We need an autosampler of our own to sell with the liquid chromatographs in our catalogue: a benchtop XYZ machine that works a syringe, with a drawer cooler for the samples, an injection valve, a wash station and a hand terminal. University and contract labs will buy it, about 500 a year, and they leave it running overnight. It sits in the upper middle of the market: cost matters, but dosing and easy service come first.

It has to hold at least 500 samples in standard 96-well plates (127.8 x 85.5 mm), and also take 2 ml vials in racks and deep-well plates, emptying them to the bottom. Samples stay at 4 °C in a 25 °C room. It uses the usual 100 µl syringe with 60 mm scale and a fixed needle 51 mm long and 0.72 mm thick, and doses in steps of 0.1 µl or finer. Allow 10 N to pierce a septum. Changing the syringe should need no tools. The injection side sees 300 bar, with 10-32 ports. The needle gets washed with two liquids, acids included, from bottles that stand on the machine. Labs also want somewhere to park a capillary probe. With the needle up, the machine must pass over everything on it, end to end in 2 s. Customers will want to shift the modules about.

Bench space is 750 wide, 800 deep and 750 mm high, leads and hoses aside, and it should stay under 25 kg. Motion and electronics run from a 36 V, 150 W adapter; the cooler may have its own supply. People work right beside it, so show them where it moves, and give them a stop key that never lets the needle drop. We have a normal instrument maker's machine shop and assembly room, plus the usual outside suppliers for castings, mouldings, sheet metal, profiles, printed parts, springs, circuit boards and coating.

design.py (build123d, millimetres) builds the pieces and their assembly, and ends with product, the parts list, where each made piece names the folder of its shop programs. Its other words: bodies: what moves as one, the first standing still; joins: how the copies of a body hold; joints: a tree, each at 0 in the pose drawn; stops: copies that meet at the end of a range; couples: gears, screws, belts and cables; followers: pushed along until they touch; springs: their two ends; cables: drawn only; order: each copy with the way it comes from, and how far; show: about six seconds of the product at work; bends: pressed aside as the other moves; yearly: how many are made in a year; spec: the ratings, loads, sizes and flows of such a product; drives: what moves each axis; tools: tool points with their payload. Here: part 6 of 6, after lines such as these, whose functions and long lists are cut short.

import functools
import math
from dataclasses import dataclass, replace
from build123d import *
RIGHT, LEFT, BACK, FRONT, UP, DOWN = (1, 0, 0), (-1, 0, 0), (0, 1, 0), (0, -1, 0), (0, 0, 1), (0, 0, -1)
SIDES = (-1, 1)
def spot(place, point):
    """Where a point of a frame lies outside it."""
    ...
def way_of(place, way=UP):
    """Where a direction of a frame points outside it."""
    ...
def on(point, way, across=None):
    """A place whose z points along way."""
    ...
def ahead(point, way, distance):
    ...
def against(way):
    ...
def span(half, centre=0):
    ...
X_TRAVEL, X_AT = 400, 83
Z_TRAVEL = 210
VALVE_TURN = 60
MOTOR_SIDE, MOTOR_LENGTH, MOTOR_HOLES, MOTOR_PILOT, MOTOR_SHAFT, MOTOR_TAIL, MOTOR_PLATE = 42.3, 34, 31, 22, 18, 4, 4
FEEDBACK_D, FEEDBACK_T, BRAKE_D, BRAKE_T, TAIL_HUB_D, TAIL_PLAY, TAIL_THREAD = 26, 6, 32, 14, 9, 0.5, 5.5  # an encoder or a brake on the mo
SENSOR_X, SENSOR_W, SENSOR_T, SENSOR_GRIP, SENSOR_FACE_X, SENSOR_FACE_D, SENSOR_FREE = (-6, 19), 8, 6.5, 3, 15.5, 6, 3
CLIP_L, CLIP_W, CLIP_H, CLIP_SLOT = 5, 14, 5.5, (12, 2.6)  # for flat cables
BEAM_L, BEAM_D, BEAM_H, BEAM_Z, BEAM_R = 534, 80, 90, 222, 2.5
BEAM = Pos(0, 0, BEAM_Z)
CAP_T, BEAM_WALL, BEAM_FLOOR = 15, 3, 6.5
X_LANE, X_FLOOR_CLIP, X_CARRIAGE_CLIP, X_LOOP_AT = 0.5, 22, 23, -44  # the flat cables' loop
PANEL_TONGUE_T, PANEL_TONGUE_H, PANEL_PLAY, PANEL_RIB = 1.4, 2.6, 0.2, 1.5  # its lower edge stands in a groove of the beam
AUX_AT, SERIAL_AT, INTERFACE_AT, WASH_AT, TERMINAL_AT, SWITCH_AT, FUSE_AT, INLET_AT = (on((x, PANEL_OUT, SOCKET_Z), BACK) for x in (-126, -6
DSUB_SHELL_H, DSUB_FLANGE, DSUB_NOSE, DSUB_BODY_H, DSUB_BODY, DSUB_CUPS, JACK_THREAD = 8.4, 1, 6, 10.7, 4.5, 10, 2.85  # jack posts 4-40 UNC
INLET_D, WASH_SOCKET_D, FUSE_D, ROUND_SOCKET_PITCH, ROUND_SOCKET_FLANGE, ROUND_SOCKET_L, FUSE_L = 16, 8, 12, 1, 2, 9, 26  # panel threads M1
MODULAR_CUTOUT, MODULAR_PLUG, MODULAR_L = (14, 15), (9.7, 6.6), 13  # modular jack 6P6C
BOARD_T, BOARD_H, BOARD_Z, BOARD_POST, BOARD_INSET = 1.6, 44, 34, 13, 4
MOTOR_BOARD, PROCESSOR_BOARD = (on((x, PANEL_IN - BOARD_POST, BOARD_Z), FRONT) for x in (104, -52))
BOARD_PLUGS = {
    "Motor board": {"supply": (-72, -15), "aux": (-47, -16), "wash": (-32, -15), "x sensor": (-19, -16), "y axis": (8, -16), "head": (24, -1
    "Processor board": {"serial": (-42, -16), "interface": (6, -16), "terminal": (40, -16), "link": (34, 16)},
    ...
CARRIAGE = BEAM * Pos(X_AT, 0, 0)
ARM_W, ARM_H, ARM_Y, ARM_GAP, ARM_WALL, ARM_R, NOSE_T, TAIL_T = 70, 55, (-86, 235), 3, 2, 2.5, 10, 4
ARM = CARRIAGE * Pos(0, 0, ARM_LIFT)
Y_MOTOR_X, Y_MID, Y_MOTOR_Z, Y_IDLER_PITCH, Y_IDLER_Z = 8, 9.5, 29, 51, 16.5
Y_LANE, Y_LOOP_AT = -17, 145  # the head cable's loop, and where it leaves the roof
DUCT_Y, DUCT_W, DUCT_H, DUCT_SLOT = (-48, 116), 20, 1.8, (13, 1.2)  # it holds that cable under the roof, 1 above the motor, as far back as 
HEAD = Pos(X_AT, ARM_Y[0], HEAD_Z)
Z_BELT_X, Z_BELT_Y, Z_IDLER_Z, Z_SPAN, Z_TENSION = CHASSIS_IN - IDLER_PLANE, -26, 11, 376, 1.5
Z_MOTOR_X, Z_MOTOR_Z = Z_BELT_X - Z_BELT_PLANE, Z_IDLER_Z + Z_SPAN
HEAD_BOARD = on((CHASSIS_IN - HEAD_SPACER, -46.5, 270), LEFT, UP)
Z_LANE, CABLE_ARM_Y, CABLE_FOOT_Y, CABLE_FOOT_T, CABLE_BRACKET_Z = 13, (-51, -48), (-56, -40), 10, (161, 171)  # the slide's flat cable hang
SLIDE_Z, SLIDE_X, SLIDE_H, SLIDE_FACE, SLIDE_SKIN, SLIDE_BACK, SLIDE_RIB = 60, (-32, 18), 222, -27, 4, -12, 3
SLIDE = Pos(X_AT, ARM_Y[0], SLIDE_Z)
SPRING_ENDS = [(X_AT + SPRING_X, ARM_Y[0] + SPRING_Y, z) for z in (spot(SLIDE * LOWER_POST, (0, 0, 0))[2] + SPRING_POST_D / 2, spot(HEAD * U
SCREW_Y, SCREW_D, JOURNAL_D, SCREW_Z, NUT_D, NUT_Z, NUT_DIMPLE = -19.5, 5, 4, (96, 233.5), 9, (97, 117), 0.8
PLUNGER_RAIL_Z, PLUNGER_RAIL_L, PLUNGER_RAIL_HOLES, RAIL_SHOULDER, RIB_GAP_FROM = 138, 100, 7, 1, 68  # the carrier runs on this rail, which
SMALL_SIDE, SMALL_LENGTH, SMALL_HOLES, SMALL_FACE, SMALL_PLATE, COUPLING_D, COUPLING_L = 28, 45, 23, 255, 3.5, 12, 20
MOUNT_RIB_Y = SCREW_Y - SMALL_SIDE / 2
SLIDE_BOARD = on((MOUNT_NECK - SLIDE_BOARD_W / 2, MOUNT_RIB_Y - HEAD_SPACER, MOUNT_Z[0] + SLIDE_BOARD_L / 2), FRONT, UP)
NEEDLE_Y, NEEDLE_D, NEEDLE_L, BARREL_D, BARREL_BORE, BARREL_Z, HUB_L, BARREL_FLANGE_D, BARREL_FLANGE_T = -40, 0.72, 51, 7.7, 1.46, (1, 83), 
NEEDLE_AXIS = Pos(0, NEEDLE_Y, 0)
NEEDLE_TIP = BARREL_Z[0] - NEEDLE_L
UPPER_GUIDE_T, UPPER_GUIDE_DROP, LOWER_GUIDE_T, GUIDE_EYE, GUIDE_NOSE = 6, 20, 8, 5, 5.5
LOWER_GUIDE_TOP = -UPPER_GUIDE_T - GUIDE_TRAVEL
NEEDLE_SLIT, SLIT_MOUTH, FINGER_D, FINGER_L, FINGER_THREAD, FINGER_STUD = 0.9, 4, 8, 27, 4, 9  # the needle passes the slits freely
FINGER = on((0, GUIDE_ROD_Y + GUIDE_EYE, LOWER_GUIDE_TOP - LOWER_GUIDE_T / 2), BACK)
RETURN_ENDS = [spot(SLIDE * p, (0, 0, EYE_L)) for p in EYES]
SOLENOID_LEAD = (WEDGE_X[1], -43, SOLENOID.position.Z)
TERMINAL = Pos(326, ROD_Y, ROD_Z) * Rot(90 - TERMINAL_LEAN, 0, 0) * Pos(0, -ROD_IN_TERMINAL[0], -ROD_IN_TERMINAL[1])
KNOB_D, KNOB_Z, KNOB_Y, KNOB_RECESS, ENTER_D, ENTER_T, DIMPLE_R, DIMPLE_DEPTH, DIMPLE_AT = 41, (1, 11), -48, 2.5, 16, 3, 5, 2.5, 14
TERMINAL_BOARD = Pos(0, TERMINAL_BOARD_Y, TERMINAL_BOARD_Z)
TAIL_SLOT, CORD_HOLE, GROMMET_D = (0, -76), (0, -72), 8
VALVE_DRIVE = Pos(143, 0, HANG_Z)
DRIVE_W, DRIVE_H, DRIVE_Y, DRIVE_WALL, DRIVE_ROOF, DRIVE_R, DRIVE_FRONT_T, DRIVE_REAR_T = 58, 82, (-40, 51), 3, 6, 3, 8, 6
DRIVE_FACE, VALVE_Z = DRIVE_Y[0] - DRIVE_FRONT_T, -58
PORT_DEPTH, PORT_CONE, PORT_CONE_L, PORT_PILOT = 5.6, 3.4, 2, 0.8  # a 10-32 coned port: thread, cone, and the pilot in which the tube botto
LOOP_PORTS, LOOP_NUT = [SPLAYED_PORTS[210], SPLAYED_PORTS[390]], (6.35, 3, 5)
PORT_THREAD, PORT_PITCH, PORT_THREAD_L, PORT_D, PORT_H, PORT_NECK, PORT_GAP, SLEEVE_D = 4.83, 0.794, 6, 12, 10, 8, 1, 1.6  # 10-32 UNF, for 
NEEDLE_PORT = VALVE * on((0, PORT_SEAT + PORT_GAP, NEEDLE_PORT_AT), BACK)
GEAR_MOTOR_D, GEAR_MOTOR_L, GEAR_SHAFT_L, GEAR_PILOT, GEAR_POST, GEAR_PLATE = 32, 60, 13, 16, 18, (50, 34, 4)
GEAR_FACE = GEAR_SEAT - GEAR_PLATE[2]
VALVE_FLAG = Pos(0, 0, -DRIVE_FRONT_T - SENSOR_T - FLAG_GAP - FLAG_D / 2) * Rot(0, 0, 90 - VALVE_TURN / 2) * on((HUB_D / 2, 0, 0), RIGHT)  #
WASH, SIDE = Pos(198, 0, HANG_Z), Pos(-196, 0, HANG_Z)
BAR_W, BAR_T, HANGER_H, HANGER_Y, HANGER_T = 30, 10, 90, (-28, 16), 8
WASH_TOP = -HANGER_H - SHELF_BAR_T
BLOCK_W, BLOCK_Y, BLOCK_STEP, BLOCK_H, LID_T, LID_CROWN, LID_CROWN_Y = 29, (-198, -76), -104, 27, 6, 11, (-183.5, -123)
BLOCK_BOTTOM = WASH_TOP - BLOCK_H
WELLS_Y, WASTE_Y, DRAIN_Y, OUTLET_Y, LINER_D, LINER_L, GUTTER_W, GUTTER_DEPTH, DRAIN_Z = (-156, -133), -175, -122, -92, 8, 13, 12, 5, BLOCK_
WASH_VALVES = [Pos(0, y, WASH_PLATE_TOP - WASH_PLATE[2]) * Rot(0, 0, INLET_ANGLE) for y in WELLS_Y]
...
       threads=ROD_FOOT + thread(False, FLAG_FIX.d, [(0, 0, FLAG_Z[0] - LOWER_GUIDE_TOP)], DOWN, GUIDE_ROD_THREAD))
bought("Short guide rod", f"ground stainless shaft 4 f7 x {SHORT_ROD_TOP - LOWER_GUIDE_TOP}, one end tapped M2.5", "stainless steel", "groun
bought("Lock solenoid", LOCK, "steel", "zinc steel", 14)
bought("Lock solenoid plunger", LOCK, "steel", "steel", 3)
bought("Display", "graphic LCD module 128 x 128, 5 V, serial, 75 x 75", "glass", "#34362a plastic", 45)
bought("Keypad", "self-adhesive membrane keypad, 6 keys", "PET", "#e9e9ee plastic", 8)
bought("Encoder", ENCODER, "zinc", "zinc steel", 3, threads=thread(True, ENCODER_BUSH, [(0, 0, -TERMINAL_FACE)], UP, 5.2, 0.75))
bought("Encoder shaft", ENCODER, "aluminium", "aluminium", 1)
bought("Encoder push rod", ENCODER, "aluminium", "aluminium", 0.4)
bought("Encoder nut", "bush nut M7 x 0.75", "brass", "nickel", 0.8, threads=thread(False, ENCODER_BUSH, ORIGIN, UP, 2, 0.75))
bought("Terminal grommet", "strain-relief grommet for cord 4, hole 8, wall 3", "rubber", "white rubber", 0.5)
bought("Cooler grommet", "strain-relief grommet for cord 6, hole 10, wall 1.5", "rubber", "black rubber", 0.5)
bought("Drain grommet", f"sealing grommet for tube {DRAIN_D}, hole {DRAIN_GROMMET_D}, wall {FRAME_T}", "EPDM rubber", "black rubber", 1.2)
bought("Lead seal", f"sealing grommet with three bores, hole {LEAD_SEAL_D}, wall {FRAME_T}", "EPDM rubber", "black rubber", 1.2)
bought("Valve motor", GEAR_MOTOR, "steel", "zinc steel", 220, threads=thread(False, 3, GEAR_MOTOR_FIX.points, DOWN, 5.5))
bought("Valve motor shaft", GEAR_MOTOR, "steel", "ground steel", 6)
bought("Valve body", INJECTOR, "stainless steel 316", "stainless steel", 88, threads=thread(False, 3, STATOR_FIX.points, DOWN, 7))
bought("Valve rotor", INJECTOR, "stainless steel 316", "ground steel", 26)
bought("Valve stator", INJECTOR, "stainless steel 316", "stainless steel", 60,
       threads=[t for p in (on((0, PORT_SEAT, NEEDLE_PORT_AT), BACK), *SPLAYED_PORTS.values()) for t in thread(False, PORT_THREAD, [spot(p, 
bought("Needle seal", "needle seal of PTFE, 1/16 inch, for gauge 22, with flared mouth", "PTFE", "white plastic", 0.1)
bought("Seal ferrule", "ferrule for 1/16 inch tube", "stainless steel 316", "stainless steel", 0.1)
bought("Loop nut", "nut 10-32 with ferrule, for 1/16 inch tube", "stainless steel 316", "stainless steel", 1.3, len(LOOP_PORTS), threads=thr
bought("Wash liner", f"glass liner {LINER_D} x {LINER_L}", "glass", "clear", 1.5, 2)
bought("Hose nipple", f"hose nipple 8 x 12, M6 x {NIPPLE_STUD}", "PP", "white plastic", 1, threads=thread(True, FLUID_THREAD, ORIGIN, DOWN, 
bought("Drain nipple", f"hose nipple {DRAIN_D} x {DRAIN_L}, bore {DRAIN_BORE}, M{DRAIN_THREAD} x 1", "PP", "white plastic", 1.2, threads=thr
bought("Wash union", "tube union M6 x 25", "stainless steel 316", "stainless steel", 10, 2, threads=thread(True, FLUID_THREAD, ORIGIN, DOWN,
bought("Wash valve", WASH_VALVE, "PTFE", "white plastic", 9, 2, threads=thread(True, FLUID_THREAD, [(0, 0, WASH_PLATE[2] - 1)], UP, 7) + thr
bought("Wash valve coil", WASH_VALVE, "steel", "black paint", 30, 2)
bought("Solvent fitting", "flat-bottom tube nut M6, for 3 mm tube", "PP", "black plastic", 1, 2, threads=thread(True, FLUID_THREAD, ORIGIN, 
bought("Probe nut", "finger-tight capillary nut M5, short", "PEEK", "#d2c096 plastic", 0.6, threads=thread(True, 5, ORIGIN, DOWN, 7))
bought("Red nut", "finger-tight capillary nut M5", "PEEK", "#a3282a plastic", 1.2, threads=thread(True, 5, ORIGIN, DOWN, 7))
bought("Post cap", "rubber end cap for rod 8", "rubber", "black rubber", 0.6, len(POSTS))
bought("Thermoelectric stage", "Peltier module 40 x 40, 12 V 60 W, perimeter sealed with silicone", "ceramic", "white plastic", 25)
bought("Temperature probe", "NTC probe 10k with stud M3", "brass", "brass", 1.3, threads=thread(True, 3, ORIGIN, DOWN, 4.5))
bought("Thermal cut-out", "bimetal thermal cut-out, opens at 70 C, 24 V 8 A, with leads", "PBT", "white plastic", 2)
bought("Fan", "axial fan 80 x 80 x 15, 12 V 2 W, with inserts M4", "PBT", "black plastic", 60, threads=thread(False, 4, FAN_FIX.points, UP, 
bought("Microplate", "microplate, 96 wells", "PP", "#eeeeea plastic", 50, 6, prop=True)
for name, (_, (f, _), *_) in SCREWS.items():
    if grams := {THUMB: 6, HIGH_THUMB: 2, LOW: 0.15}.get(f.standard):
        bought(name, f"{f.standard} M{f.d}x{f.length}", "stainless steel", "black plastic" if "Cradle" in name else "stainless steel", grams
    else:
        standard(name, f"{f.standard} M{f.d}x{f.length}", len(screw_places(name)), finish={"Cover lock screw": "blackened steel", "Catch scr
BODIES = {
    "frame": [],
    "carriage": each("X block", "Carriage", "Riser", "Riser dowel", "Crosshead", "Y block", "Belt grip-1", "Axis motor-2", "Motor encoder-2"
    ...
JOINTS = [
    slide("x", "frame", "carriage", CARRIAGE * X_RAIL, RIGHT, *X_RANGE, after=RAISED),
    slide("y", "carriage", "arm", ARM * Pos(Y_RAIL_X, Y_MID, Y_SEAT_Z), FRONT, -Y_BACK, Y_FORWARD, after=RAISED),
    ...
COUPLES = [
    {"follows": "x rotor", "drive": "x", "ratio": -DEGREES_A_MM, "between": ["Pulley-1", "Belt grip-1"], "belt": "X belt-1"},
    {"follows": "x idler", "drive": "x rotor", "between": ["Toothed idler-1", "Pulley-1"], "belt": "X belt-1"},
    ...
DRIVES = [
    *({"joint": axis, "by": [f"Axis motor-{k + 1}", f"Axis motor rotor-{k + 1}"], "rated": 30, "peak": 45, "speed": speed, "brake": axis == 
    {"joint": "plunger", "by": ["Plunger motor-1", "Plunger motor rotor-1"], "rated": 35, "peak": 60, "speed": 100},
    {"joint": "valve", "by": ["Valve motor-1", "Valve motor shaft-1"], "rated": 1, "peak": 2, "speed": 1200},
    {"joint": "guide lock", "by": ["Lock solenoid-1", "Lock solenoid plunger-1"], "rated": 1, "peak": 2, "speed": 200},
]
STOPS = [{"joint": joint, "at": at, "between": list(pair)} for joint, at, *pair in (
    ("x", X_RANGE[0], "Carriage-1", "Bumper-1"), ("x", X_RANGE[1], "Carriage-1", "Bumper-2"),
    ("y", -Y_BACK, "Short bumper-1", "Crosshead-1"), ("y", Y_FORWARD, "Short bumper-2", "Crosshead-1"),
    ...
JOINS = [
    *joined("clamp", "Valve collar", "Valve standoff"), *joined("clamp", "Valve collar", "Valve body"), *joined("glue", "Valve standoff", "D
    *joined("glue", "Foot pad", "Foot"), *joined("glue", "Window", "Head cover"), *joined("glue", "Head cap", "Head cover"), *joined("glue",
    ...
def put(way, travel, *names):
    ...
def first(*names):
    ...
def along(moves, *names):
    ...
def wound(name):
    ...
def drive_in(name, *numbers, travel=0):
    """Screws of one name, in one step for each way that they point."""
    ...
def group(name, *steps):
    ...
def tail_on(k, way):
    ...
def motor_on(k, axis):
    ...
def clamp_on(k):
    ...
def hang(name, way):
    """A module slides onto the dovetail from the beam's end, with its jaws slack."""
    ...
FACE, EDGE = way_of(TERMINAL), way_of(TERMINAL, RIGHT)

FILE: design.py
ORDER = [step for part in (
    # the beam and its drive
    first("Beam"), put(RIGHT, 520, "X rail"), drive_in("X rail screw"), along([(0, 0, 10), (0, 60, 0)], "Cable clip-1"),
    group("x tensioner", first("X tensioner"), put(FRONT, 20, "Toothed idler stud-1", "Toothed idler-1"), drive_in("X idler screw")), put(LEFT, 50, "@x tensioner"),
    put(BACK, 60, "X nut bar"), drive_in("X tensioner screw"), put(LEFT, 15, "X jack screw"),
    # blocks and belt grip are screwed to the carriage on the bench; it runs onto the rail from the beam's end
    group("carriage", first("Carriage"), put(FRONT, 20, "X block"), drive_in("X block screw"), put(DOWN, 10, "Belt grip-1"), drive_in("X grip screw")), put(RIGHT, 240, "@carriage"),
    group("x motor", first("X motor bracket"), put(UP, 10, "Proximity sensor-1"), drive_in("X sensor screw"), motor_on(1, "X")), put(RIGHT, 90, "@x motor"), drive_in("X bracket screw"), wound("X belt"),
    group("riser", first("Riser"), put(UP, 20, "Riser dowel"), put(DOWN, 10, "Cable clip-2")), put(BACK, 60, "@riser"), drive_in("Tongue screw"),
    group("rear panel", first("Rear panel"), put(BACK, 40, "Socket 9-1", "Serial socket", "Socket 15", "Supply inlet", "Wash socket", "Fuse holder", "Terminal jack", "Power switch"), put(BACK, 10, *some("Jack post", *range(1, 7))),
          put(FRONT, 35, "Supply inlet nut", "Wash socket nut", "Fuse holder nut"), put(FRONT, 20, "Board post"), drive_in("Board post screw"), put(FRONT, 20, "Motor board", "Processor board"), drive_in("Board screw")),
    along([(0, 0, PANEL_TONGUE_H + PANEL_PLAY), (0, 50, 0)], "@rear panel"),
    # the cooler
    group("cooler", first("Cooler liner"), group("cooler frame", first("Cooler frame"), put(BACK, 10, "Dam gasket")), put(FRONT, 20, "@cooler frame"), drive_in("Frame screw"), drive_in("Catch screw"), put(BACK, 330, "Drawer runner"),
          *(group(f"tray {k}", first(f"Drawer tray-{k}"), drive_in("Drawer stop", k), put(UP, 15, f"Drawer peg-{k}"), put(UP, 20, *some("Microplate", 2 * k - 1, 2 * k))) + put(BACK, 330, f"@tray {k}") for k in (1, 2, 3)),
          put(FRONT, 20, "Drawer plug"), drive_in("Tray screw"),
          *(group(f"front {k}", first(f"Drawer front-{k}"), put(FRONT, 10, f"Drawer magnet-{k}"), put(BACK, 10, f"Catch magnet-{k}")) + put(FRONT, 20, f"@front {k}") for k in (1, 2, 3)), drive_in("Drawer front screw"),
          group("cold plate", first("Cold plate"), put(BACK, 25, "Cold block"), drive_in("Cold block screw"), *(put(BACK, 30, layer) for layer in each("Rear foam")), put(BACK, 25, "Drain nipple", "Temperature probe")), put(BACK, 20, "@cold plate"), drive_in("Cold plate screw"),
          put(BACK, 10, "Thermoelectric stage"), group("rear wall", first("Cooler rear wall"), put(BACK, 15, "Drain grommet", "Lead seal")), put(BACK, 30, "@rear wall"),
          put(BACK, 10, "Sink gasket"), put(BACK, 10, "Heat sink"), drive_in("Stack screw"), put(BACK, 35, "Thermal cut-out"),
          group("vent box", first("Vent box"), put(DOWN, 150, "Fan"), drive_in("Fan screw"), put(RIGHT, 10, "Cooler grommet")), put(BACK, 40, "@vent box"), drive_in("Vent screw", travel=70),
          put(LEFT, 20, "Side foam-1"), put(RIGHT, 20, "Side foam-2"), put(UP, 40, "Top foam"), put(UP, 40, "Yoke foam"), put(DOWN, 20, "Floor foam"), put(DOWN, 135, "Cooler pan"), drive_in("Pan screw"),
          *(group(f"rear foot {k}", first(f"Rear foot-{k}"), put(UP, 25, f"Rear foot nut-{k}")) + put(DOWN, 20, f"@rear foot {k}") for k in (1, 2)),
          group("cover", first("Cooler cover"), put(DOWN, 75, "Cooler yoke"), drive_in("Yoke screw"), clamp_on(3), clamp_on(4)), put(UP, 90, "@cover"), drive_in("Case screw")),
    hang("cooler", LEFT),
    # the valve drive
    group("valve drive", first("Drive front"), put(FRONT, 60, "Loop pin"), put(FRONT, 15, "Valve standoff"), put(BACK, 15, "Proximity sensor-5", "Proximity sensor-6"), drive_in("Valve sensor screw"), put(BACK, 10, "Hexagon post"),
          put(FRONT, 40, "Valve collar"), put(FRONT, 90, "Valve body", "Valve rotor", "Valve stator"), drive_in("Stator screw"), drive_in("Collar screw"),
          group("seal", first("Needle seal"), put(DOWN, 10, "Seal ferrule")), put(UP, 20, "@seal"), put(UP, 15, "Needle port"), *(put(way_of(VALVE_AT * p), 12, f"Loop nut-{k + 1}") for k, p in enumerate(LOOP_PORTS)),
          group("coupling", first("Valve coupling"), put(way_of(VALVE_AT * VALVE_FLAG), 10, "Valve flag")), put(BACK, 40, "@coupling"),
          group("valve motor", first("Gear motor plate"), put(BACK, 25, "Valve motor", "Valve motor shaft"), drive_in("Gear motor screw")), put(BACK, 25, "@valve motor"), drive_in("Gear plate screw"), put(DOWN, 15, "Valve set screw"),
          put(BACK, 100, "Drive housing"), drive_in("Drive front screw"), put(BACK, 15, "Drive rear"), drive_in("Drive rear screw"), put(BACK, 15, "Socket 9-2"), put(BACK, 10, "Jack post-7", "Jack post-8"), clamp_on(5)),
    hang("valve drive", RIGHT),
    # the wash station and the side bar
    group("wash station", first("Hanger-1"), clamp_on(6), put(DOWN, 20, "Shelf bar"), put(DOWN, 20, "Wash bar"), drive_in("Wash bar screw"), put(DOWN, 30, "Wash block"), drive_in("Wash block screw"),
          put(UP, 25, "Wash liner"), put(UP, 15, "Wash lid"), drive_in("Lid thumb screw"), put(BACK, 15, "Drain plug"), put(DOWN, 15, "Hose nipple", "Wash union", "Wash post"),
          put(DOWN, 10, "Wash plate"), drive_in("Wash plate screw"), *(put(DOWN, 15, f"Wash valve-{k}", f"Wash valve coil-{k}") for k in (1, 2)), put(way_of(WASH_VALVES[0], RIGHT), 10, "Solvent fitting"),
          group("shelf", first("Shelf"), put(UP, 10, "Bottle post"), drive_in("Post screw"), put(UP, 20, "Post cap")), put(UP, 10, "@shelf"), drive_in("Shelf screw")),
    hang("wash station", RIGHT),
    group("side bar", first("Hanger-2"), clamp_on(7), put(DOWN, 20, "Side bar"), drive_in("Side bar screw"), put(DOWN, 20, "Probe sleeve"), put(UP, 10, "Red nut"), put(UP, 45, "Probe stem"),
          put(UP, 10, "Probe cap"), drive_in("Probe cap screw"), put(UP, 10, "Probe nut")),
    hang("side bar", LEFT),
    # legs and caps
    *(group(f"leg {k}", first(f"Leg-{k}"), clamp_on(k), put(DOWN, 10, f"Foot-{k}"), drive_in("Foot screw", 2 * k - 1, 2 * k), put(DOWN, 5, *some("Foot pad", 2 * k - 1, 2 * k)),
            *([put(RIGHT, 10, "Terminal rod"), drive_in("Rod screw")] if k == 2 else [])) + hang(f"leg {k}", way) for k, way in ((1, LEFT), (2, RIGHT))),
    group("left cap", first("Left beam cap"), put(RIGHT, 10, "Bumper-1")), put(LEFT, 20, "@left cap"), drive_in("Left cap screw"),
    group("right cap", first("Right beam cap"), put(LEFT, 10, "Bumper-2")), put(RIGHT, 20, "@right cap"), drive_in("Right cap screw"),
    # the arm
    group("arm", first("Arm"), put(FRONT, 320, "Y rail"), drive_in("Y rail screw"), put(DOWN, 60, "Cable duct"),
          group("crosshead", first("Crosshead"), put(UP, 20, "Y block"), drive_in("Y tower screw"), drive_in("Y shelf screw"),
                motor_on(2, "Y"), *(put(RIGHT, 25, f"Smooth idler stud-{k}", f"Smooth idler-{k}") for k in (1, 2)), drive_in("Y idler screw"), put(LEFT, 10, "Proximity sensor-2"), drive_in("Y sensor screw"), put(UP, 10, "Cable clip-3")),
          put(FRONT, 160, "@crosshead"), put(DOWN, 60, "Cable clip-4"),
          group("nose", first("Arm nose"), put(BACK, 10, "Short bumper-1", "Y flag", "Belt anchor-1"), drive_in("Front anchor screw")), put(FRONT, 35, "@nose"), drive_in("Nose screw"),
          group("tail", first("Arm tail"), put(FRONT, 10, "Short bumper-2", "Belt anchor-2"), drive_in("Rear anchor screw")), put(BACK, 35, "@tail"), drive_in("Tail screw"),
          wound("Y belt"), put(DOWN, 15, "Belt grip-2", "Belt grip-3"), drive_in("Y grip screw")),
    put(UP, 20, "@arm"), along([(0, 0, -41), (0, 420, 0)], "Riser screw"),
    # the head
    group("chassis", first("Head chassis"), put(FRONT, 65, "Z rail"), drive_in("Z rail screw"), put(DOWN, 80, "Z block"), put(FRONT, 60, "Proximity sensor-3"), drive_in("Z sensor screw"),
          along([(-6, 0, 0), (0, -70, 0)], "Bumper-3", "Bumper-4"), along([(6, 0, 0), (0, -40, 0)], "Spring post-1"), put(FRONT, 30, "Z encoder"), drive_in("Z encoder screw"),
          group("z idler", first("Toothed idler stud-2", "Toothed idler-2"), put(RIGHT, 10, "Z encoder ring")), put(DOWN, 25, "@z idler"), drive_in("Z idler screw"),
          group("z motor", first("Z motor bracket"), motor_on(3, "Z")), put(UP, 70, "@z motor"), drive_in("Z bracket screw"),
          put(FRONT, 30, *some("Board spacer", 1, 2, 3)), put(FRONT, 30, "Head board"), drive_in("Head board screw"), along([(-8, 0, 0), (0, -30, 0)], "Board nut")),
    put(FRONT, 20, "@chassis"), drive_in("Head screw"),
    group("slide", first("Z slide"), put(FRONT, 10, "Magnet-1", "Magnet-2", "Spring post-2"), put(DOWN, 10, "Guide bush-1", "Guide bush-2"), put(UP, 10, "Guide bush-3", "Spring eye-1"),
          put(BACK, 15, "Plunger rail"), drive_in("Plunger rail screw"), *(along([(0, 0, RIB_GAP_FROM + 10 - NUT_Z[k - 1]), (0, 15, 0)], f"Plunger block-{k}") for k in (2, 1)),
          put(DOWN, 10, "Upper needle guide"), along([(0, 0, 31), (0, 20, 0)], "Upper guide screw"),
          group("needle guide", first("Lower needle guide"), put(BACK, 12, "Drawer finger"), put(UP, 10, "Long guide rod", "Short guide rod"), drive_in("Guide rod screw")), put(DOWN, 175, "@needle guide"),
          group("flag", first("Guide flag"), put(DOWN, 10, "Spring eye-2")), put(BACK, 20, "@flag"), drive_in("Flag screw"), put(BACK, 20, "Guide spring"),
          put(BACK, 20, "Proximity sensor-4", "Proximity sensor-7"), drive_in("Slide sensor screw"), along([(0, 0, 8), (0, 20, 0)], "Guide vane"), put(BACK, 10, "Vane set screw"),
          group("lock", first("Solenoid housing"), put(BACK, 35, "Lock solenoid", "Lock solenoid plunger")), put(FRONT, 10, "@lock"), drive_in("Housing screw"),
          group("carrier", first("Nut carrier"), put(UP, 35, "Lead nut"), put(FRONT, 10, "Nut set screw")), put(BACK, 25, "@carrier"), drive_in("Carrier screw"), put(FRONT, 25, "Drive block"), drive_in("Drive block screw"),
          group("screw", first("Lead screw"), *(put(UP, 25, f"Bearing outer ring-{k}", f"Bearing inner ring-{k}") for k in (1, 2))), put(UP, 140, "@screw"),
          put(UP, 15, "Bearing keeper"), drive_in("Keeper screw"), put(UP, 15, "Bearing spacer"), put(UP, 15, "Screw coupling"), put(BACK, 8, "Coupling set screw-1"),
          group("plunger motor", first("Plunger motor mount"), put(UP, 25, "Plunger motor", "Plunger motor rotor"), drive_in("Plunger motor screw"), tail_on(4, UP)), put(UP, 60, "@plunger motor"),
          drive_in("Mount screw"), put(BACK, 12, "Coupling set screw-2"), put(FRONT, 10, "Cable clip-6", *some("Board spacer", 4, 5)), put(FRONT, 10, "Slide board"), drive_in("Slide board screw")),
    along([(0, 0, 6), (0, -70, 0)], "@slide"), drive_in("Z block screw"), wound("Z belt"), along([(0, -2, 0), (0, 0, 20), (0, -60, 0)], "Belt grip-4"), drive_in("Z grip screw"), put(FRONT, 30, "Balance spring"),
    group("cable bracket", first("Cable bracket"), put(FRONT, 10, "Cable clip-5")), put(FRONT, 30, "@cable bracket"), drive_in("Cable bracket screw"),
    put(FRONT, 30, "Plunger holder"), put(FRONT, 30, "Holder disc"), along([(0, 0, 30), (0, -40, 0)], "Holder stud"), along([(0, 0, 12), (0, -40, 0)], "Holder nut"),
    # the syringe goes in its adapter, the adapter on the magnets, and the needle through the guides' slits
    group("adapter", first("Syringe adapter"), put(BACK, 10, "Magnet-3", "Magnet-4", "Adapter pin"), put(FRONT, 10, "Latch stop"), put(FRONT, 20, "Syringe barrel", "Syringe needle", "Syringe plunger"),
          put(FRONT, 20, "Barrel latch"), put(FRONT, 10, "Latch O-ring"), put(FRONT, 25, "Latch pin")),
    put(FRONT, 40, "@adapter"), drive_in("Needle keeper"),
    group("head cover", first("Head cover"), put(BACK, 10, "Window"), put(UP, 10, "Head cap")), put(UP, 440, "@head cover"), drive_in("Cover lock screw"),
    # the guard, the terminal and the leads
    put(FRONT, 320, "Guard"), put(DOWN, 10, "Guard washer"), drive_in("Guard screw"),
    group("terminal", first("Terminal body"), along([ahead((0, 0, 0), FACE, -2), ahead((0, 0, 0), EDGE, 100)], "Display"), put(EDGE, 100, "Terminal board"),
          along([ahead((0, 0, 0), FACE, -12), ahead((0, 0, 0), EDGE, 65)], "Encoder", "Encoder shaft", "Encoder push rod"), put(FACE, 15, "Keypad", "Encoder nut"), put(FACE, 15, "Knob"), put(way_of(TERMINAL, FRONT), 20, "Knob set screw"), put(FACE, 10, "Enter button"), put(against(FACE), 10, "Terminal grommet"),
          put(LEFT, 10, "Terminal cap-1"), put(RIGHT, 10, "Terminal cap-2"), drive_in("Terminal cap screw"), put(against(FACE), 10, "Terminal cradle"), drive_in("Cradle screw")),
    put(RIGHT, 90, "@terminal"), drive_in("Cradle thumb screw"), put(BACK, 15, "Valve lead plug", "Interface plug", "Wash plug", "Terminal plug"), wound("Coiled cord"), put(UP, 30, "Cooler plug"),  # the cord comes coiled, and is only hung up
) for step in part]

BOARDS_AT = {"Motor board": BEAM * MOTOR_BOARD, "Processor board": BEAM * PROCESSOR_BOARD, "Head board": HEAD * HEAD_BOARD, "Slide board": SLIDE * SLIDE_BOARD, "Terminal board": TERMINAL * TERMINAL_BOARD}


def lead(d, finish, *stretches):
    """Each stretch is a body and the points on it; the cable runs smoothly through them."""
    through = []
    for body, *points in stretches:
        for k, point in enumerate(points):
            way = (Vector(points[min(k + 1, len(points) - 1)]) - Vector(points[max(k - 1, 0)])).normalized()
            through.append([body, [round(v, 2) for v in point], [round(v, 3) for v in way]])
    return {"d": d, "finish": finish, "through": through}


def wire(*stretches, d=1.5):
    return lead(d, "dark grey rubber", *stretches)


def pair(d, apart, stretch):
    """Two single cores, side by side."""
    body, *points = stretch
    return [wire((body, *(ahead(p, apart, k) for p in points)), d=d) for k in (0, 1)]


def along_z(place, *heights):
    return [spot(place, (0, 0, z)) for z in heights]


def within(place, *points):
    return [spot(place, p) for p in points]


def from_board(board, plug, rise=9, aside=0):
    return along_z(BOARDS_AT[board] * Pos(*BOARD_PLUGS[board][plug], BOARD_T) * Pos(0, aside, 0), 0.5, rise)


def to_board(board, plug, rise=9):
    return from_board(board, plug, rise)[::-1]


def under_board(socket, depth, board, plug):
    """From a rear socket, along the beam's floor and under the board to its plug."""
    start, end, floor = spot(BEAM * socket, (0, 0, -depth)), to_board(board, plug), BEAM_Z + BEAM_FLOOR + 2
    way = math.copysign(min(1, abs(end[0][0] - start[0]) / 40), end[0][0] - start[0])
    return "frame", start, ahead(start, FRONT, 2), (start[0] + 5 * way, 27, floor + 7), (start[0] + 11 * way, 24, floor), (start[0] + 18 * way, 17, floor), (end[0][0] - 16 * way, 12, floor), (end[0][0] - 10 * way, 11, floor), (end[0][0] - 3 * way, 10, floor + 6), *end

def through_clip(place, way, layer=0):
    """The two points at which a flat cable enters and leaves a clip."""
    return within(place, *((way * x, 0, CLIP_H - 1 - CLIP_SLOT[1] / 2 + layer) for x in span(CLIP_L / 2 + 1)))


def x_cable(plug, layer):
    """From the motor board along the floor, round the rolling loop to the carriage, past the tongue and up the riser's face into the arm."""
    start, low, high = from_board("Motor board", plug), through_clip(CLIPS[0], -1, layer), through_clip(CLIPS[1], 1, layer)
    (x, y, _), z, r = start[-1], (low[0][2] + high[0][2]) / 2, (high[0][2] - low[0][2]) / 2
    loop = [(X_LOOP_AT - r * math.sin(a), X_LANE, z - r * math.cos(a)) for a in (k * math.pi / 4 for k in range(5))]
    riser = within(CARRIAGE, (38, X_LANE, 53.5 - layer), (44.5 + layer, 1, 58), (45 + layer, 5, 65), (43 + layer, 14, 66), (35 + layer, 26, 66), (31.5 + layer, 36, 69), (26, 42 + layer, 77), (8, 42.5 + layer, 83), (-10, 42.5 + layer, 86),
                   (Y_LANE, 42.2 + layer, 94))
    return ("frame", *start, (x - 8, y - 6, low[0][2] + 4), (x - 24, X_LANE, low[0][2]), *low, *loop, ahead(loop[-1], RIGHT, 10)), ("carriage", *high, *riser)


def z_loop():
    """From the clip in the head, down round the loop and up through the clip on the slide."""
    fixed, moving = through_clip(CLIPS[4], -1), through_clip(CLIPS[5], 1)
    (x, front, _), (_, back, z) = fixed[1], moving[0]
    r = (back - front) / 2
    return fixed, [(x, front, z), *((x, front + r - r * math.cos(a), z - r - r * math.sin(a)) for a in (k * math.pi / 4 for k in range(5))), *moving]


def through_seal(k):
    """A lead's way out through its bore in the cooler's rear wall."""
    _, x, y = LEAD_BORES[k]
    return within(COOLER * LEAD_SEAL, *((x, y, z) for z in (-FRAME_T - 4, -FRAME_T - 1.5, 1.5, 3.5)))


def tie(finish, centre, a, b, tail):
    """A cable tie round a hank, with the half axes a and b, and its loose end."""
    ring = [tuple(Vector(centre) + Vector(a) * math.cos(t) + Vector(b) * math.sin(t)) for t in (k * math.pi / 4 for k in range(9))]
    return lead(2, finish, ("frame", *ring, ahead(ring[-1], tail, 1)))


def hank(centre, a, b, turns, rise, start=0):
    """Turns of a wound-up lead or hose, with the half axes a and b."""
    steps = round(6 * turns)
    return [tuple(Vector(centre) + (Vector(a) * math.cos(t) + Vector(b) * math.sin(t)) * (1 + 0.07 * math.sin(0.6 * t)) + Vector(rise) * (k / steps - 0.5))
            for k in range(steps + 1) for t in [math.radians(start + 60 * k)]]


# Supply: 36 V, 4 A from the adapter at the rear inlet, through the fuse and the rocker switch to the motor board.
#   Drive rail, 36 V, 3.5 A, behind the stop circuit's MOSFET: every motor, coil and the brake. The head takes it through its flat cable.
#   5 V, 0.5 A from the motor board's converter: processor board (link), terminal (coiled cord), sensors, encoders; the head board has its own, 0.15 A. Both stay on in a stop.
#   12 V, 6 A from the cooler's own controller, through the grey lead: fan, and the Peltier module behind its thermal cut-out; the probe reads back through it.
# X motor, 1.4 A: DRV8825 on the motor board, lead in the beam.      X encoder, X home sensor: motor board, leads in the beam.
# Y motor, 1.4 A: DRV8825 on the motor board, Y axis flat cable.     Y encoder, Y home sensor: motor board, the same cable.
#   That cable is shielded; its phases lie together, with a ground core on each side of each signal. The X and Y signals pass RC filters and Schmitt triggers.
# Z motor, 1.4 A: DRV8825 on the head board, lead in the head.       Z brake (MOSFET), Z encoder, Z home sensor: head board, leads in the head.
# Plunger motor, 0.6 A: DRV8825 on the head board, Z flat cable.     Its encoder and home sensor, guide sensor, lock solenoid (MOSFET): head board, the same cable.
#   That cable ends on the slide board, where each of the five has its socket.
# Valve motor, 1.05 A, 2 A at most: DRV8870, motor board, beige lead. Two valve sensors: motor board, beige lead.
# Two wash valves: MOSFETs on the motor board, black lead.
# Stop key: terminal board, coiled cord. The terminal holds the stop loop high; the key, a broken core or a pulled plug lets it fall. That clears a latch on the motor board,
#   which cuts the drive rail and drops the Z brake, until the loop is whole and the processor sets the latch again.
Z_FIXED, Z_MOVING = z_loop()
CABLES = [
    # in the beam, all behind the flat cables' lane as far as their loops run
    wire(("frame", *along_z(BEAM * INLET_AT, -ROUND_SOCKET_L, -14), (-219, 14, 247.5), (-206, 8, 247.5), *along_z(BEAM * FUSE_AT, -FUSE_L - 4, -FUSE_L))),
    wire(("frame", *within(BEAM * FUSE_AT, (6, 0, -20), (11, 0, -21)), (-172, 16, 247.5), *within(BEAM * SWITCH_AT, (-5, 0, -18), (-5, 0, -14)))),
    wire(("frame", *within(BEAM * SWITCH_AT, (5, 0, -14), (5, 0, -20)), (-138, 10, 240), (-100, 10, 236), (15, 10, 236), *to_board("Motor board", "supply"))),
    wire(("frame", *within(BEAM * INLET_AT, (0, 3, -ROUND_SOCKET_L), (0, 3, -14)), (-214, 18, 234), (-185, 10, 232), (-100, 9, 233), (18, 9, 234), *(ahead(p, RIGHT, 2.5) for p in to_board("Motor board", "supply")))),
    wire(("frame", *from_board("Motor board", "link"), (30, 9, 272), (-4, 9, 272), *to_board("Processor board", "link")), d=1),
    *(wire(under_board(*run)) for run in ((AUX_AT, DSUB_CUPS, "Motor board", "aux"), (SERIAL_AT, DSUB_CUPS, "Processor board", "serial"), (INTERFACE_AT, DSUB_CUPS, "Processor board", "interface"), (WASH_AT, ROUND_SOCKET_L, "Motor board", "wash"))),
    wire(("frame", *along_z(BEAM * TERMINAL_AT, -MODULAR_L, -14.5), (202, 24, 243), (196, 21, 233), (180, 15, 230.5), (160, 14, 230.5), (20, 14, 230.5), (2, 12, 230.5), (-9, 10, 236), *to_board("Processor board", "terminal"))),
    wire(("frame", *from_board("Motor board", "x motor"), (182, 9, 246), (196, 13, 250), *within(AXIS_MOTORS[0], *((-MOTOR_SIDE / 2 - x, 0, 5 - MOTOR_LENGTH) for x in (5, 0))))),
    wire(("frame", *from_board("Motor board", "x encoder"), (164, 9, 248), (188, 12, 260), (199, 22, 261), (208, 24.8, 259), *within(FEEDBACKS[0], (-15, 6.5, -3), (-12, 5, -3))), d=1),
    wire(("frame", *from_board("Motor board", "x sensor"), (95, 9, 247), (115, 9, 250), (145, 9, 250), (158, -2, 251), *within(SENSORS[0], *((SENSOR_X[0] - x, 0, SENSOR_T / 2) for x in (5, 0))))),
    # Flat cables, 12 wide in the beam and 9 in the head, roll in the beam, the arm and the head, each loop half as far as its axis
    # The loops' centres run from x = -186 to 15, from y = 142 to 50, and from 59 to 164 up the head, always between their clips and clear of all else.
    wire(*x_cable("y axis", -0.55), ("carriage", *within(ARM, (Y_LANE, 39, 9), (Y_LANE - 2, 36, 20), (Y_LANE - 4, 33, 27), (Y_LANE - 4, Y_MID + MOTOR_SIDE / 2, Y_MOTOR_Z))), d=1),
    wire(("carriage", *within(ARM, (Y_LANE, 39, 9), (-24, 35, 14), (-29, 30, 22), (-29, 26, 27), (-29, Y_MID + FEEDBACK_D / 2, Y_MOTOR_Z))), d=1),
    wire(("carriage", *within(ARM, (Y_LANE, 39, 9), (-8, 36, 6), (0, 28, 5), (0.5, -8, 5), (0.7, -17, 7), (0.7, -20.8, 12.5)), *within(SENSORS[1], *((SENSOR_X[0] - x, 0, SENSOR_T / 2) for x in (2.5, 0)))), d=1),
    wire(*x_cable("head", 0.55), ("carriage", *within(ARM, (Y_LANE, 42, 8)), *through_clip(CLIPS[2], 1), *within(ARM, (Y_LANE, 60, 11.7))),
         ("arm", *within(ARM, *((Y_LANE, y, ARM_H - ARM_WALL - DUCT_H / 2) for y in (Y_LOOP_AT, DUCT_Y[1] + 5, sum(DUCT_Y) / 2, DUCT_Y[0] - 1))), *through_clip(CLIPS[3], -1),
          *within(ARM, (-16, -69, 45), (-13, -73.5, 33), (-6, -80, 28), (8, -81, 28), (16, -83, 28)),
          *within(HEAD, (19, -2, 130), (19, -5.2, 136), (19, -5.2, 150), (19, -5.2, 270), (21, -5.5, 284), (28, -7, 291), (32.5, -14, 292), (32.5, -28, 292), (28.5, -34.6, 291), (22, -37, 286)), *to_board("Head board", "arm", 8)), d=1),
    wire(("arm", *from_board("Head board", "slide"), *within(HEAD, (15, -53, 185), (Z_LANE, -54.2, 177)), *Z_FIXED),
         ("slide", *Z_MOVING, *within(SLIDE, (Z_LANE, -33.5, 236), (Z_LANE, -38, 245), (11, -43, 253), (5, -46, 259)), *to_board("Slide board", "head", 7)), d=1),
    # in the head
    wire(("arm", *from_board("Head board", "z motor"), *within(HEAD, (12, -50, 361), (-4, -53, 374), (-12, -52, 385), (-14, Z_BELT_Y - MOTOR_SIDE / 2, Z_MOTOR_Z)))),
    wire(("arm", *from_board("Head board", "brake"), *within(HEAD, (8, -54, 351), (-20, -53, 372), (-26, -48, 385), (-26, Z_BELT_Y - BRAKE_D / 2, Z_MOTOR_Z))), d=1),
    wire(("arm", *from_board("Head board", "z sensor", 7), *within(HEAD, (21.5, -47, 277), (24, -38, 278), (28.5, -34.6, 281), (32.5, -28, 284), (32.5, -15, 284), (28.5, -8, 283)), spot(SENSORS[2], (SENSOR_X[0], 0, SENSOR_T / 2))), d=1),
    wire(("arm", *from_board("Head board", "z encoder", 7), *within(HEAD, (21.8, -40.5, 181), (26, -38.3, 170), (31, -38.3, 159), (32.6, -39, 140), (32.6, -44, 30), (32.4, -44.8, Z_IDLER_Z + SENSOR_W / 2))), d=1),
    # on the slide
    wire(("slide", *from_board("Slide board", "motor", 7), *within(SLIDE, (-4.5, -47, 234), (-6, -45, 250), (-6, -40.5, 276), (-6, -37, 290), (-6, MOUNT_RIB_Y, 294)))),
    wire(("slide", *from_board("Slide board", "encoder", 7), *within(SLIDE, (-5, -45.5, 239), (-7.8, -44, 250), (-7.8, -40.5, 276), (-7.8, -37, 294), (-3, -36, 301), (0, SCREW_Y - FEEDBACK_D / 2, SMALL_FACE + SMALL_LENGTH + FEEDBACK_T / 2))), d=1),
    *(wire(("slide", *from_board("Slide board", "lock", 7, pole), *within(SLIDE * Pos(0, *shift), (-4 - pole, -46, 207), (-8, -43, 199), (-9.2, -37, 193), (-9.3, -30, 184), (-9.5, -29, 156), (-10.5, -41, 124),
                                                                           ahead(SOLENOID_LEAD, RIGHT, 1), ahead(SOLENOID_LEAD, LEFT, 2.5))), d=0.8) for pole, shift in ((-1, (0, 0)), (1, (-0.6, 0.6)))),
    *(wire(("slide", *from_board("Slide board", plug, 7), *within(SLIDE, (4, -45.5, 227 + k), (7, -41, 234 + k), (7.2, -34.5, 238 + k), (9.2, -28, 238 + k), (9.2, -18, 235 + k), (6, k - 11.2, 228), (-3, k - 11.2, 214), (-8, k - 11.2, 196), (-8, k - 11.2, 84), *bend),
            spot(sensor, (SENSOR_X[0], 0, SENSOR_T / 2))), d=1)
      for plug, k, sensor, bend in (("guide", 0, SENSORS[3], [(-6.5, -14.5, 70), (-5.3, -17.5, 63.5), (-2, -18.5, 60.5)]), ("home", 1.3, SENSORS[6], [(-7.5, -12.5, 68), (-6.3, -18, 60.5), (-3, -21.3, 61.5)]))),
    # the terminal
    lead(COIL_WIRE, "#e4e2d8 rubber", ("frame", *along_z(BEAM * TERMINAL_AT, 15, 22), (210, 74, 235), (222, 66, 195), *COIL_PATH[::-1], (326, -22, 150), *within(TERMINAL, (*CORD_HOLE, -34), (*CORD_HOLE, -27), (*CORD_HOLE, -19)))),
    wire(("frame", *within(TERMINAL, (*CORD_HOLE, -19), (-2, -70, -14), (-22, -52, -10), (-30, -24, -7)), *to_board("Terminal board", "cord", 5))),
    wire(("frame", *within(TERMINAL, (0, KNOB_Y + 6, -7), (-3, -34, -7), (-10, -20, -7)), *to_board("Terminal board", "encoder", 5))),
    wire(("frame", *within(TERMINAL, (*TAIL_SLOT, 0), (1, -75, -4), (12, -62, -7), (12, -20, -7)), *to_board("Terminal board", "keypad", 5)), d=0.5),
    wire(("frame", *within(TERMINAL, (34, 0, -5), (34, -5, -6)), *to_board("Terminal board", "display", 5)), d=1),
    # the valve drive
    lead(6, "#c9c5b2 rubber", ("frame", *along_z(BEAM * AUX_AT, 42, 50), (-119, 120, 245), (-115, 186, 236), (-97, 232, 228), (-64, 272, 224), (-19, 294, 224), (26, 306, 224), (66, 309, 224), (99, 304, 219), (118, 288, 190),
                               (127, 262, 158), (130, 220, 136), (133, 169, 132), (140, 120, 141), *along_z(DSUB9_SOCKETS[1], 50, 42))),
    wire(("frame", *along_z(DSUB9_SOCKETS[1], -DSUB_CUPS, GEAR_MOTOR_L - GEAR_FACE + DRIVE_FACE - DRIVE_Y[1] - DRIVE_REAR_T)), d=2),
    *(wire(("frame", *within(VALVE_DRIVE, (s * 5, 47, -65), (s * 7, 45, -60), (s * 12, 44.5, -42), (s * 13, 36, -26), (s * 11, -22, -19), (s * 9.5, -33.5, -18)), spot(sensor, (SENSOR_X[0], 0, SENSOR_T / 2))), d=1) for s, sensor in zip(SIDES, SENSORS[4:6])),
    # the 20 microlitre loop, across the valve; the lines to pump, column and waste are the chromatograph's
    lead(1.6, "stainless steel", ("frame", *along_z(VALVE_AT * LOOP_PORTS[0], -PORT_DEPTH, 0, 8), *within(VALVE_AT, (-10, -9, 81), (-9, -18, 79), (-6, -24, 69), (0, -25, 63), (6, -24, 69), (10, -17, 79), (11, -5, 84), (10.3, 3, 82)),
                                  *along_z(VALVE_AT * LOOP_PORTS[1], 8, 0, -PORT_DEPTH))),
    # the wash station
    lead(3, "black rubber", ("frame", *along_z(BEAM * WASH_AT, 26, 32), (112, 96, 230), (115, 123, 186), (125, 163, 103), (135, 188, 35), (146, 174, 8), (154, 150, 3), (180, 40, 3), (204, -70, 10), (203, -108, 24), (198, -123, 26))),
    wire(("frame", (208, -133, 26), (213, -138, 26), (213, -151, 26), (208, -156, 26)), d=2),
    lead(3, "#d8dae4 rubber", ("frame", *along_z(WASH * WASH_VALVES[1] * WASH_INLET, 0, 20, 26), (168, -90, 52), (178, -40, 110), (179, 20, 180), (184, 52, 212), (193, 82, 218), (212, 131, 197), (240, 170, 168), (262, 173, 143))),
    lead(6, "black rubber", ("frame", (262, 173, 143), (279, 170, 126))),  # the solvent's inlet filter
    lead(3, "#d8dae4 rubber", ("frame", *along_z(WASH * WASH_VALVES[0] * WASH_INLET, 0, 20, 26), (160, -105, 40), (135, -20, 20), (118, 90, 4), (140, 150, 2), (162, 185, 2))),
    lead(8, "#d8dae4 rubber", ("frame", *along_z(WASH * on((0, OUTLET_Y, BLOCK_BOTTOM), DOWN), 12, 22), (196, -98, 28), (194, -122, 7), (196, -165, 4))),
    # the cooler's lead and the interface lead lie wound up behind
    lead(6, "#5c636c rubber", ("frame", *along_z(COOLER * VENT_GROMMET, -6, 4, 14), (135, 322, 28), (188, 290, 5), (232, 296, 3), (245, 320, 3), (232, 350, 3), (187, 383, 3), (146, 416, 4),
                               *hank((70, 452, 15), (48, 0, 0), (0, 46, 0), 3.8, (0, 0, 22), 10), (104, 385, 26), (106, 345, 22), (128, 331, 18), (158, 342, 16), (188, 366, 13), (204, 396, 10), *along_z(LEAD_PLUG, 55, 48))),
    lead(4, "#6d7482 rubber", ("frame", *along_z(BEAM * INTERFACE_AT, 45, 52), (13, 112, 244), (36, 136, 237), (88, 176, 226), (106, 216, 161), (116, 258, 87), (132, 310, 22),
                               *hank((100, 385, 8.5), (40, -42, 0), (22, 21, 0), 3.7, (0, 0, 10)), (92, 330, 14), (120, 318, 3))),
    tie("white plastic", (115, 468, 15), (0, 0, 16), (-8, -3, 0), (-9, -4, 3)), tie("black plastic", (135, 358, 9), (6, -6, 0), (0, 0, 8), (3, -3, 55)),
    wire(("frame", *within(COOLER, (12, 350.4, PELTIER_Z - 20), (12, 349.9, 84.2), (13, 346, 83.2), (14, 342, 83), (18, 336, 81), (30, 335.5, 75.5), (40, 335.5, 67), (45, 334, 50), (45, 333.5, 33)), *through_seal(0),
          *within(COOLER, (50, 363, 26), (61, 373, 27), (68, 381, 36)), *along_z(COOLER * VENT_GROMMET, -6)), d=2),
    wire(("frame", *within(COOLER, (COOLER_PROBE[0], COLD_BACK + 5, COOLER_PROBE[1]), (41, 335, 68), (47, 336, 52), (47, 334.5, 28)), *through_seal(2), *within(COOLER, (52, 361, 23.5), (63, 371, 26), (69, 381, 38)), *along_z(COOLER * VENT_GROMMET, -6)), d=1),
    # the cut-out lies in the module's feed: one lead comes from the grommet, the other goes to the module
    wire(("frame", *within(COOLER, (0, 363, CUT_OUT_Z - CUT_OUT_SIZE[2] / 2), (0, 363, 34), (5, 364, 26), (20, 367, 25), (58, 376, 24.5), (69, 383, 36)), *along_z(COOLER * VENT_GROMMET, -6)), d=1.4),
    wire(("frame", *within(COOLER, (0, 361, CUT_OUT_Z - CUT_OUT_SIZE[2] / 2), (0, 361, 34), (5, 361, 26), (20, 361, 25), (38, 360, 24)), *through_seal(1)[::-1],
          *within(COOLER, (43, 333.5, 29), (42.5, 334, 50), (37.5, 335.5, 66), (28, 335.5, 74), (16, 336, 81), (11, 342, 83), (10, 346, 83.2), (9, 349.9, 84.2), (9, 350.4, PELTIER_Z - 20))), d=1.4),
    # the condensate's hose turns back under the cooler and leaves it on the right, where the user leads it on to a waste bottle
    lead(12, "#d8dae4 rubber", ("frame", *along_z(COOLER * DRAIN_GROMMET, 3, 18), *within(COOLER, (0, 386, 10), (10, 403, 3), (28, 408, -5), (44, 396, -10), (49, 375, -12), (49, 335, -12), (62, 295, -12), (92, 276, -12), (122, 270, -12)))),
    *pair(1.2, (0, 1.3, 0), ("frame", *within(COOLER, (30, 396, PELTIER_Z - FAN_SIDE / 2), (32, 395, 60), (50, 392, 46), (65, 389, 41), (72, 383, 40)), *along_z(COOLER * VENT_GROMMET, -6))),
    # on the side bar: a spare hose and three capillaries
    lead(8, "#dfe2ee rubber", ("frame", *hank((-218, -202, 80), (70, -38, 0), (15, 44, 60), 4, (-9, -17, 14), 200))),
    lead(1.6, "#b59a6c rubber", ("probe", *along_z(SIDE * PROBE, STEM_TOP, STEM_TOP + 5, STEM_TOP + 9), (-199.5, -233, 194.5), (-207.5, -231, 198), *hank((-238, -189, 196), (-40, 0, 0), (0, 33, 0), 1.5, (0, 0, 4), -80)), ("frame", (-240, -132, 197), (-246, -108, 195), (-262, -76, 192), (-284, -46, 196))),
    lead(1.6, "#5a3028 rubber", ("frame", *along_z(SIDE * Pos(0, RED_NUT_Y, -HANGER_H), 0, 12, 20), (-212, -60, 156), (-246, -46, 148), (-262, -36, 120))),
    lead(1.6, "black rubber", ("frame", *along_z(SIDE * Pos(0, CAPILLARY_Y, -HANGER_H), -30, 0, 8), (-210, -78, 142), (-245, -60, 138), (-266, -44, 118))),
]


def over(x, y):
    """The moves that bring the needle over a point of the floor plan."""
    return {"x": x - X_AT, "y": ARM_Y[0] + NEEDLE_Y - y}


def needle_at(z):
    return z - SLIDE_Z - NEEDLE_TIP


PORT_AT, WELL_AT = spot(VALVE_DRIVE * NEEDLE_PORT, (0, 0, PORT_H)), spot(WASH, (0, WELLS_Y[1], WASH_TOP + LID_CROWN))
OPEN, FINGER_END, PULL_AT = 170, spot(SLIDE * FINGER, (0, 0, FINGER_L)), spot(DRAWERS_AT[1], PULL_MAGNET)
SAMPLE_AT = spot(DRAWERS_AT[1], (-WELL_PITCH * 2.5, PLATE_Y[0] + WELL_PITCH / 2 - OPEN, TRAY_Z[1] - NEST_DEPTH + PLATE_SIZE[2]))
GUIDE_LEAD = NEEDLE_TIP - LOWER_GUIDE_TOP + LOWER_GUIDE_T


def dip(place, depth, seconds):
    """The guide lands on the mouth, and the needle goes on through it."""
    return [{"move": {"z": needle_at(place[2] + GUIDE_LEAD + 0.2)}, "seconds": seconds}, {"move": {"z": needle_at(place[2] + GUIDE_LEAD + 0.2 - depth), "needle guide": depth}, "seconds": 0.25}]


def lift(seconds):
    return [{"move": {"z": Z_TRAVEL, "needle guide": 0}, "seconds": seconds}]


def push_drawer(start, end):
    """The finger comes down before the drawer's magnet, takes hold, moves the drawer and slides off upward."""
    shut = FINGER_END[1] - PULL_AT[1]
    return [{"move": {"x": PULL_AT[0] - X_AT, "y": shut + start + 5}, "seconds": 0.4}, {"move": {"z": PULL_AT[2] - FINGER_END[2]}, "seconds": 0.25}, {"move": {"y": shut + start}, "seconds": 0.1},
            {"move": {"y": shut + end, "drawer 2": end}, "seconds": 0.6}, *lift(0.25)]


SHOW = [
    *lift(0.5), *push_drawer(0, OPEN), {"move": over(*SAMPLE_AT[:2]), "seconds": 0.3},
    *dip(SAMPLE_AT, 15, 0.3), {"move": {"plunger": 55}, "seconds": 0.4}, *lift(0.3),
    *push_drawer(OPEN, 0), {"move": over(*PORT_AT[:2]), "seconds": 0.4},
    *dip(PORT_AT, 22, 0.2), {"move": {"plunger": 0}, "seconds": 0.4}, {"move": {"valve": VALVE_TURN}, "seconds": 0.1}, *lift(0.2),
    {"move": over(*WELL_AT[:2]), "seconds": 0.2},
    *dip(WELL_AT, 25, 0.3), {"move": {"plunger": 40, "valve": 0}, "seconds": 0.25}, {"move": {"plunger": 0}, "seconds": 0.25}, *lift(0.3),
]

FLOWS = [{"of": "water", "bar": 0.011, "bore": 1.5, "in": spot(WASH * valve * WASH_INLET, (0, 0, 20)), "out": spot(WASH, (0, y, WASH_TOP - 3))} for valve, y in zip(WASH_VALVES, WELLS_Y)]

product = {
    "name": "XYZ syringe autosampler with drawer cooler", "yearly": 500,
    "pieces": PIECES, "bodies": BODIES, "joins": JOINS, "joints": JOINTS, "couples": COUPLES, "drives": DRIVES, "stops": STOPS,
    "springs": [{"copy": "Balance spring-1", "from": ["slide", SPRING_ENDS[0]], "to": ["arm", SPRING_ENDS[1]]}, {"copy": "Guide spring-1", "from": ["slide", RETURN_ENDS[0]], "to": ["needle guide", RETURN_ENDS[1]]}],
    "followers": [{"joint": "upper guide", "between": ["Upper needle guide-1", "Lower needle guide-1"], "toward": -1}],
    "bends": [["Y belt-1", wheel] for wheel in each("Pulley-2", "Axis motor rotor-2", "Smooth idler", "Smooth idler stud")],  # the belt's loop runs over these wheels as the arm moves, and turns the two idlers
    "tools": [{"on": "Syringe needle-1", "at": spot(SLIDE * NEEDLE_AXIS, (0, 0, NEEDLE_TIP)), "payload_kg": 0.15}],
    "cables": CABLES, "order": ORDER, "show": SHOW,
    "spec": {"grams": 21800, "volts": 36, "watts": 150, "flows": FLOWS},
}
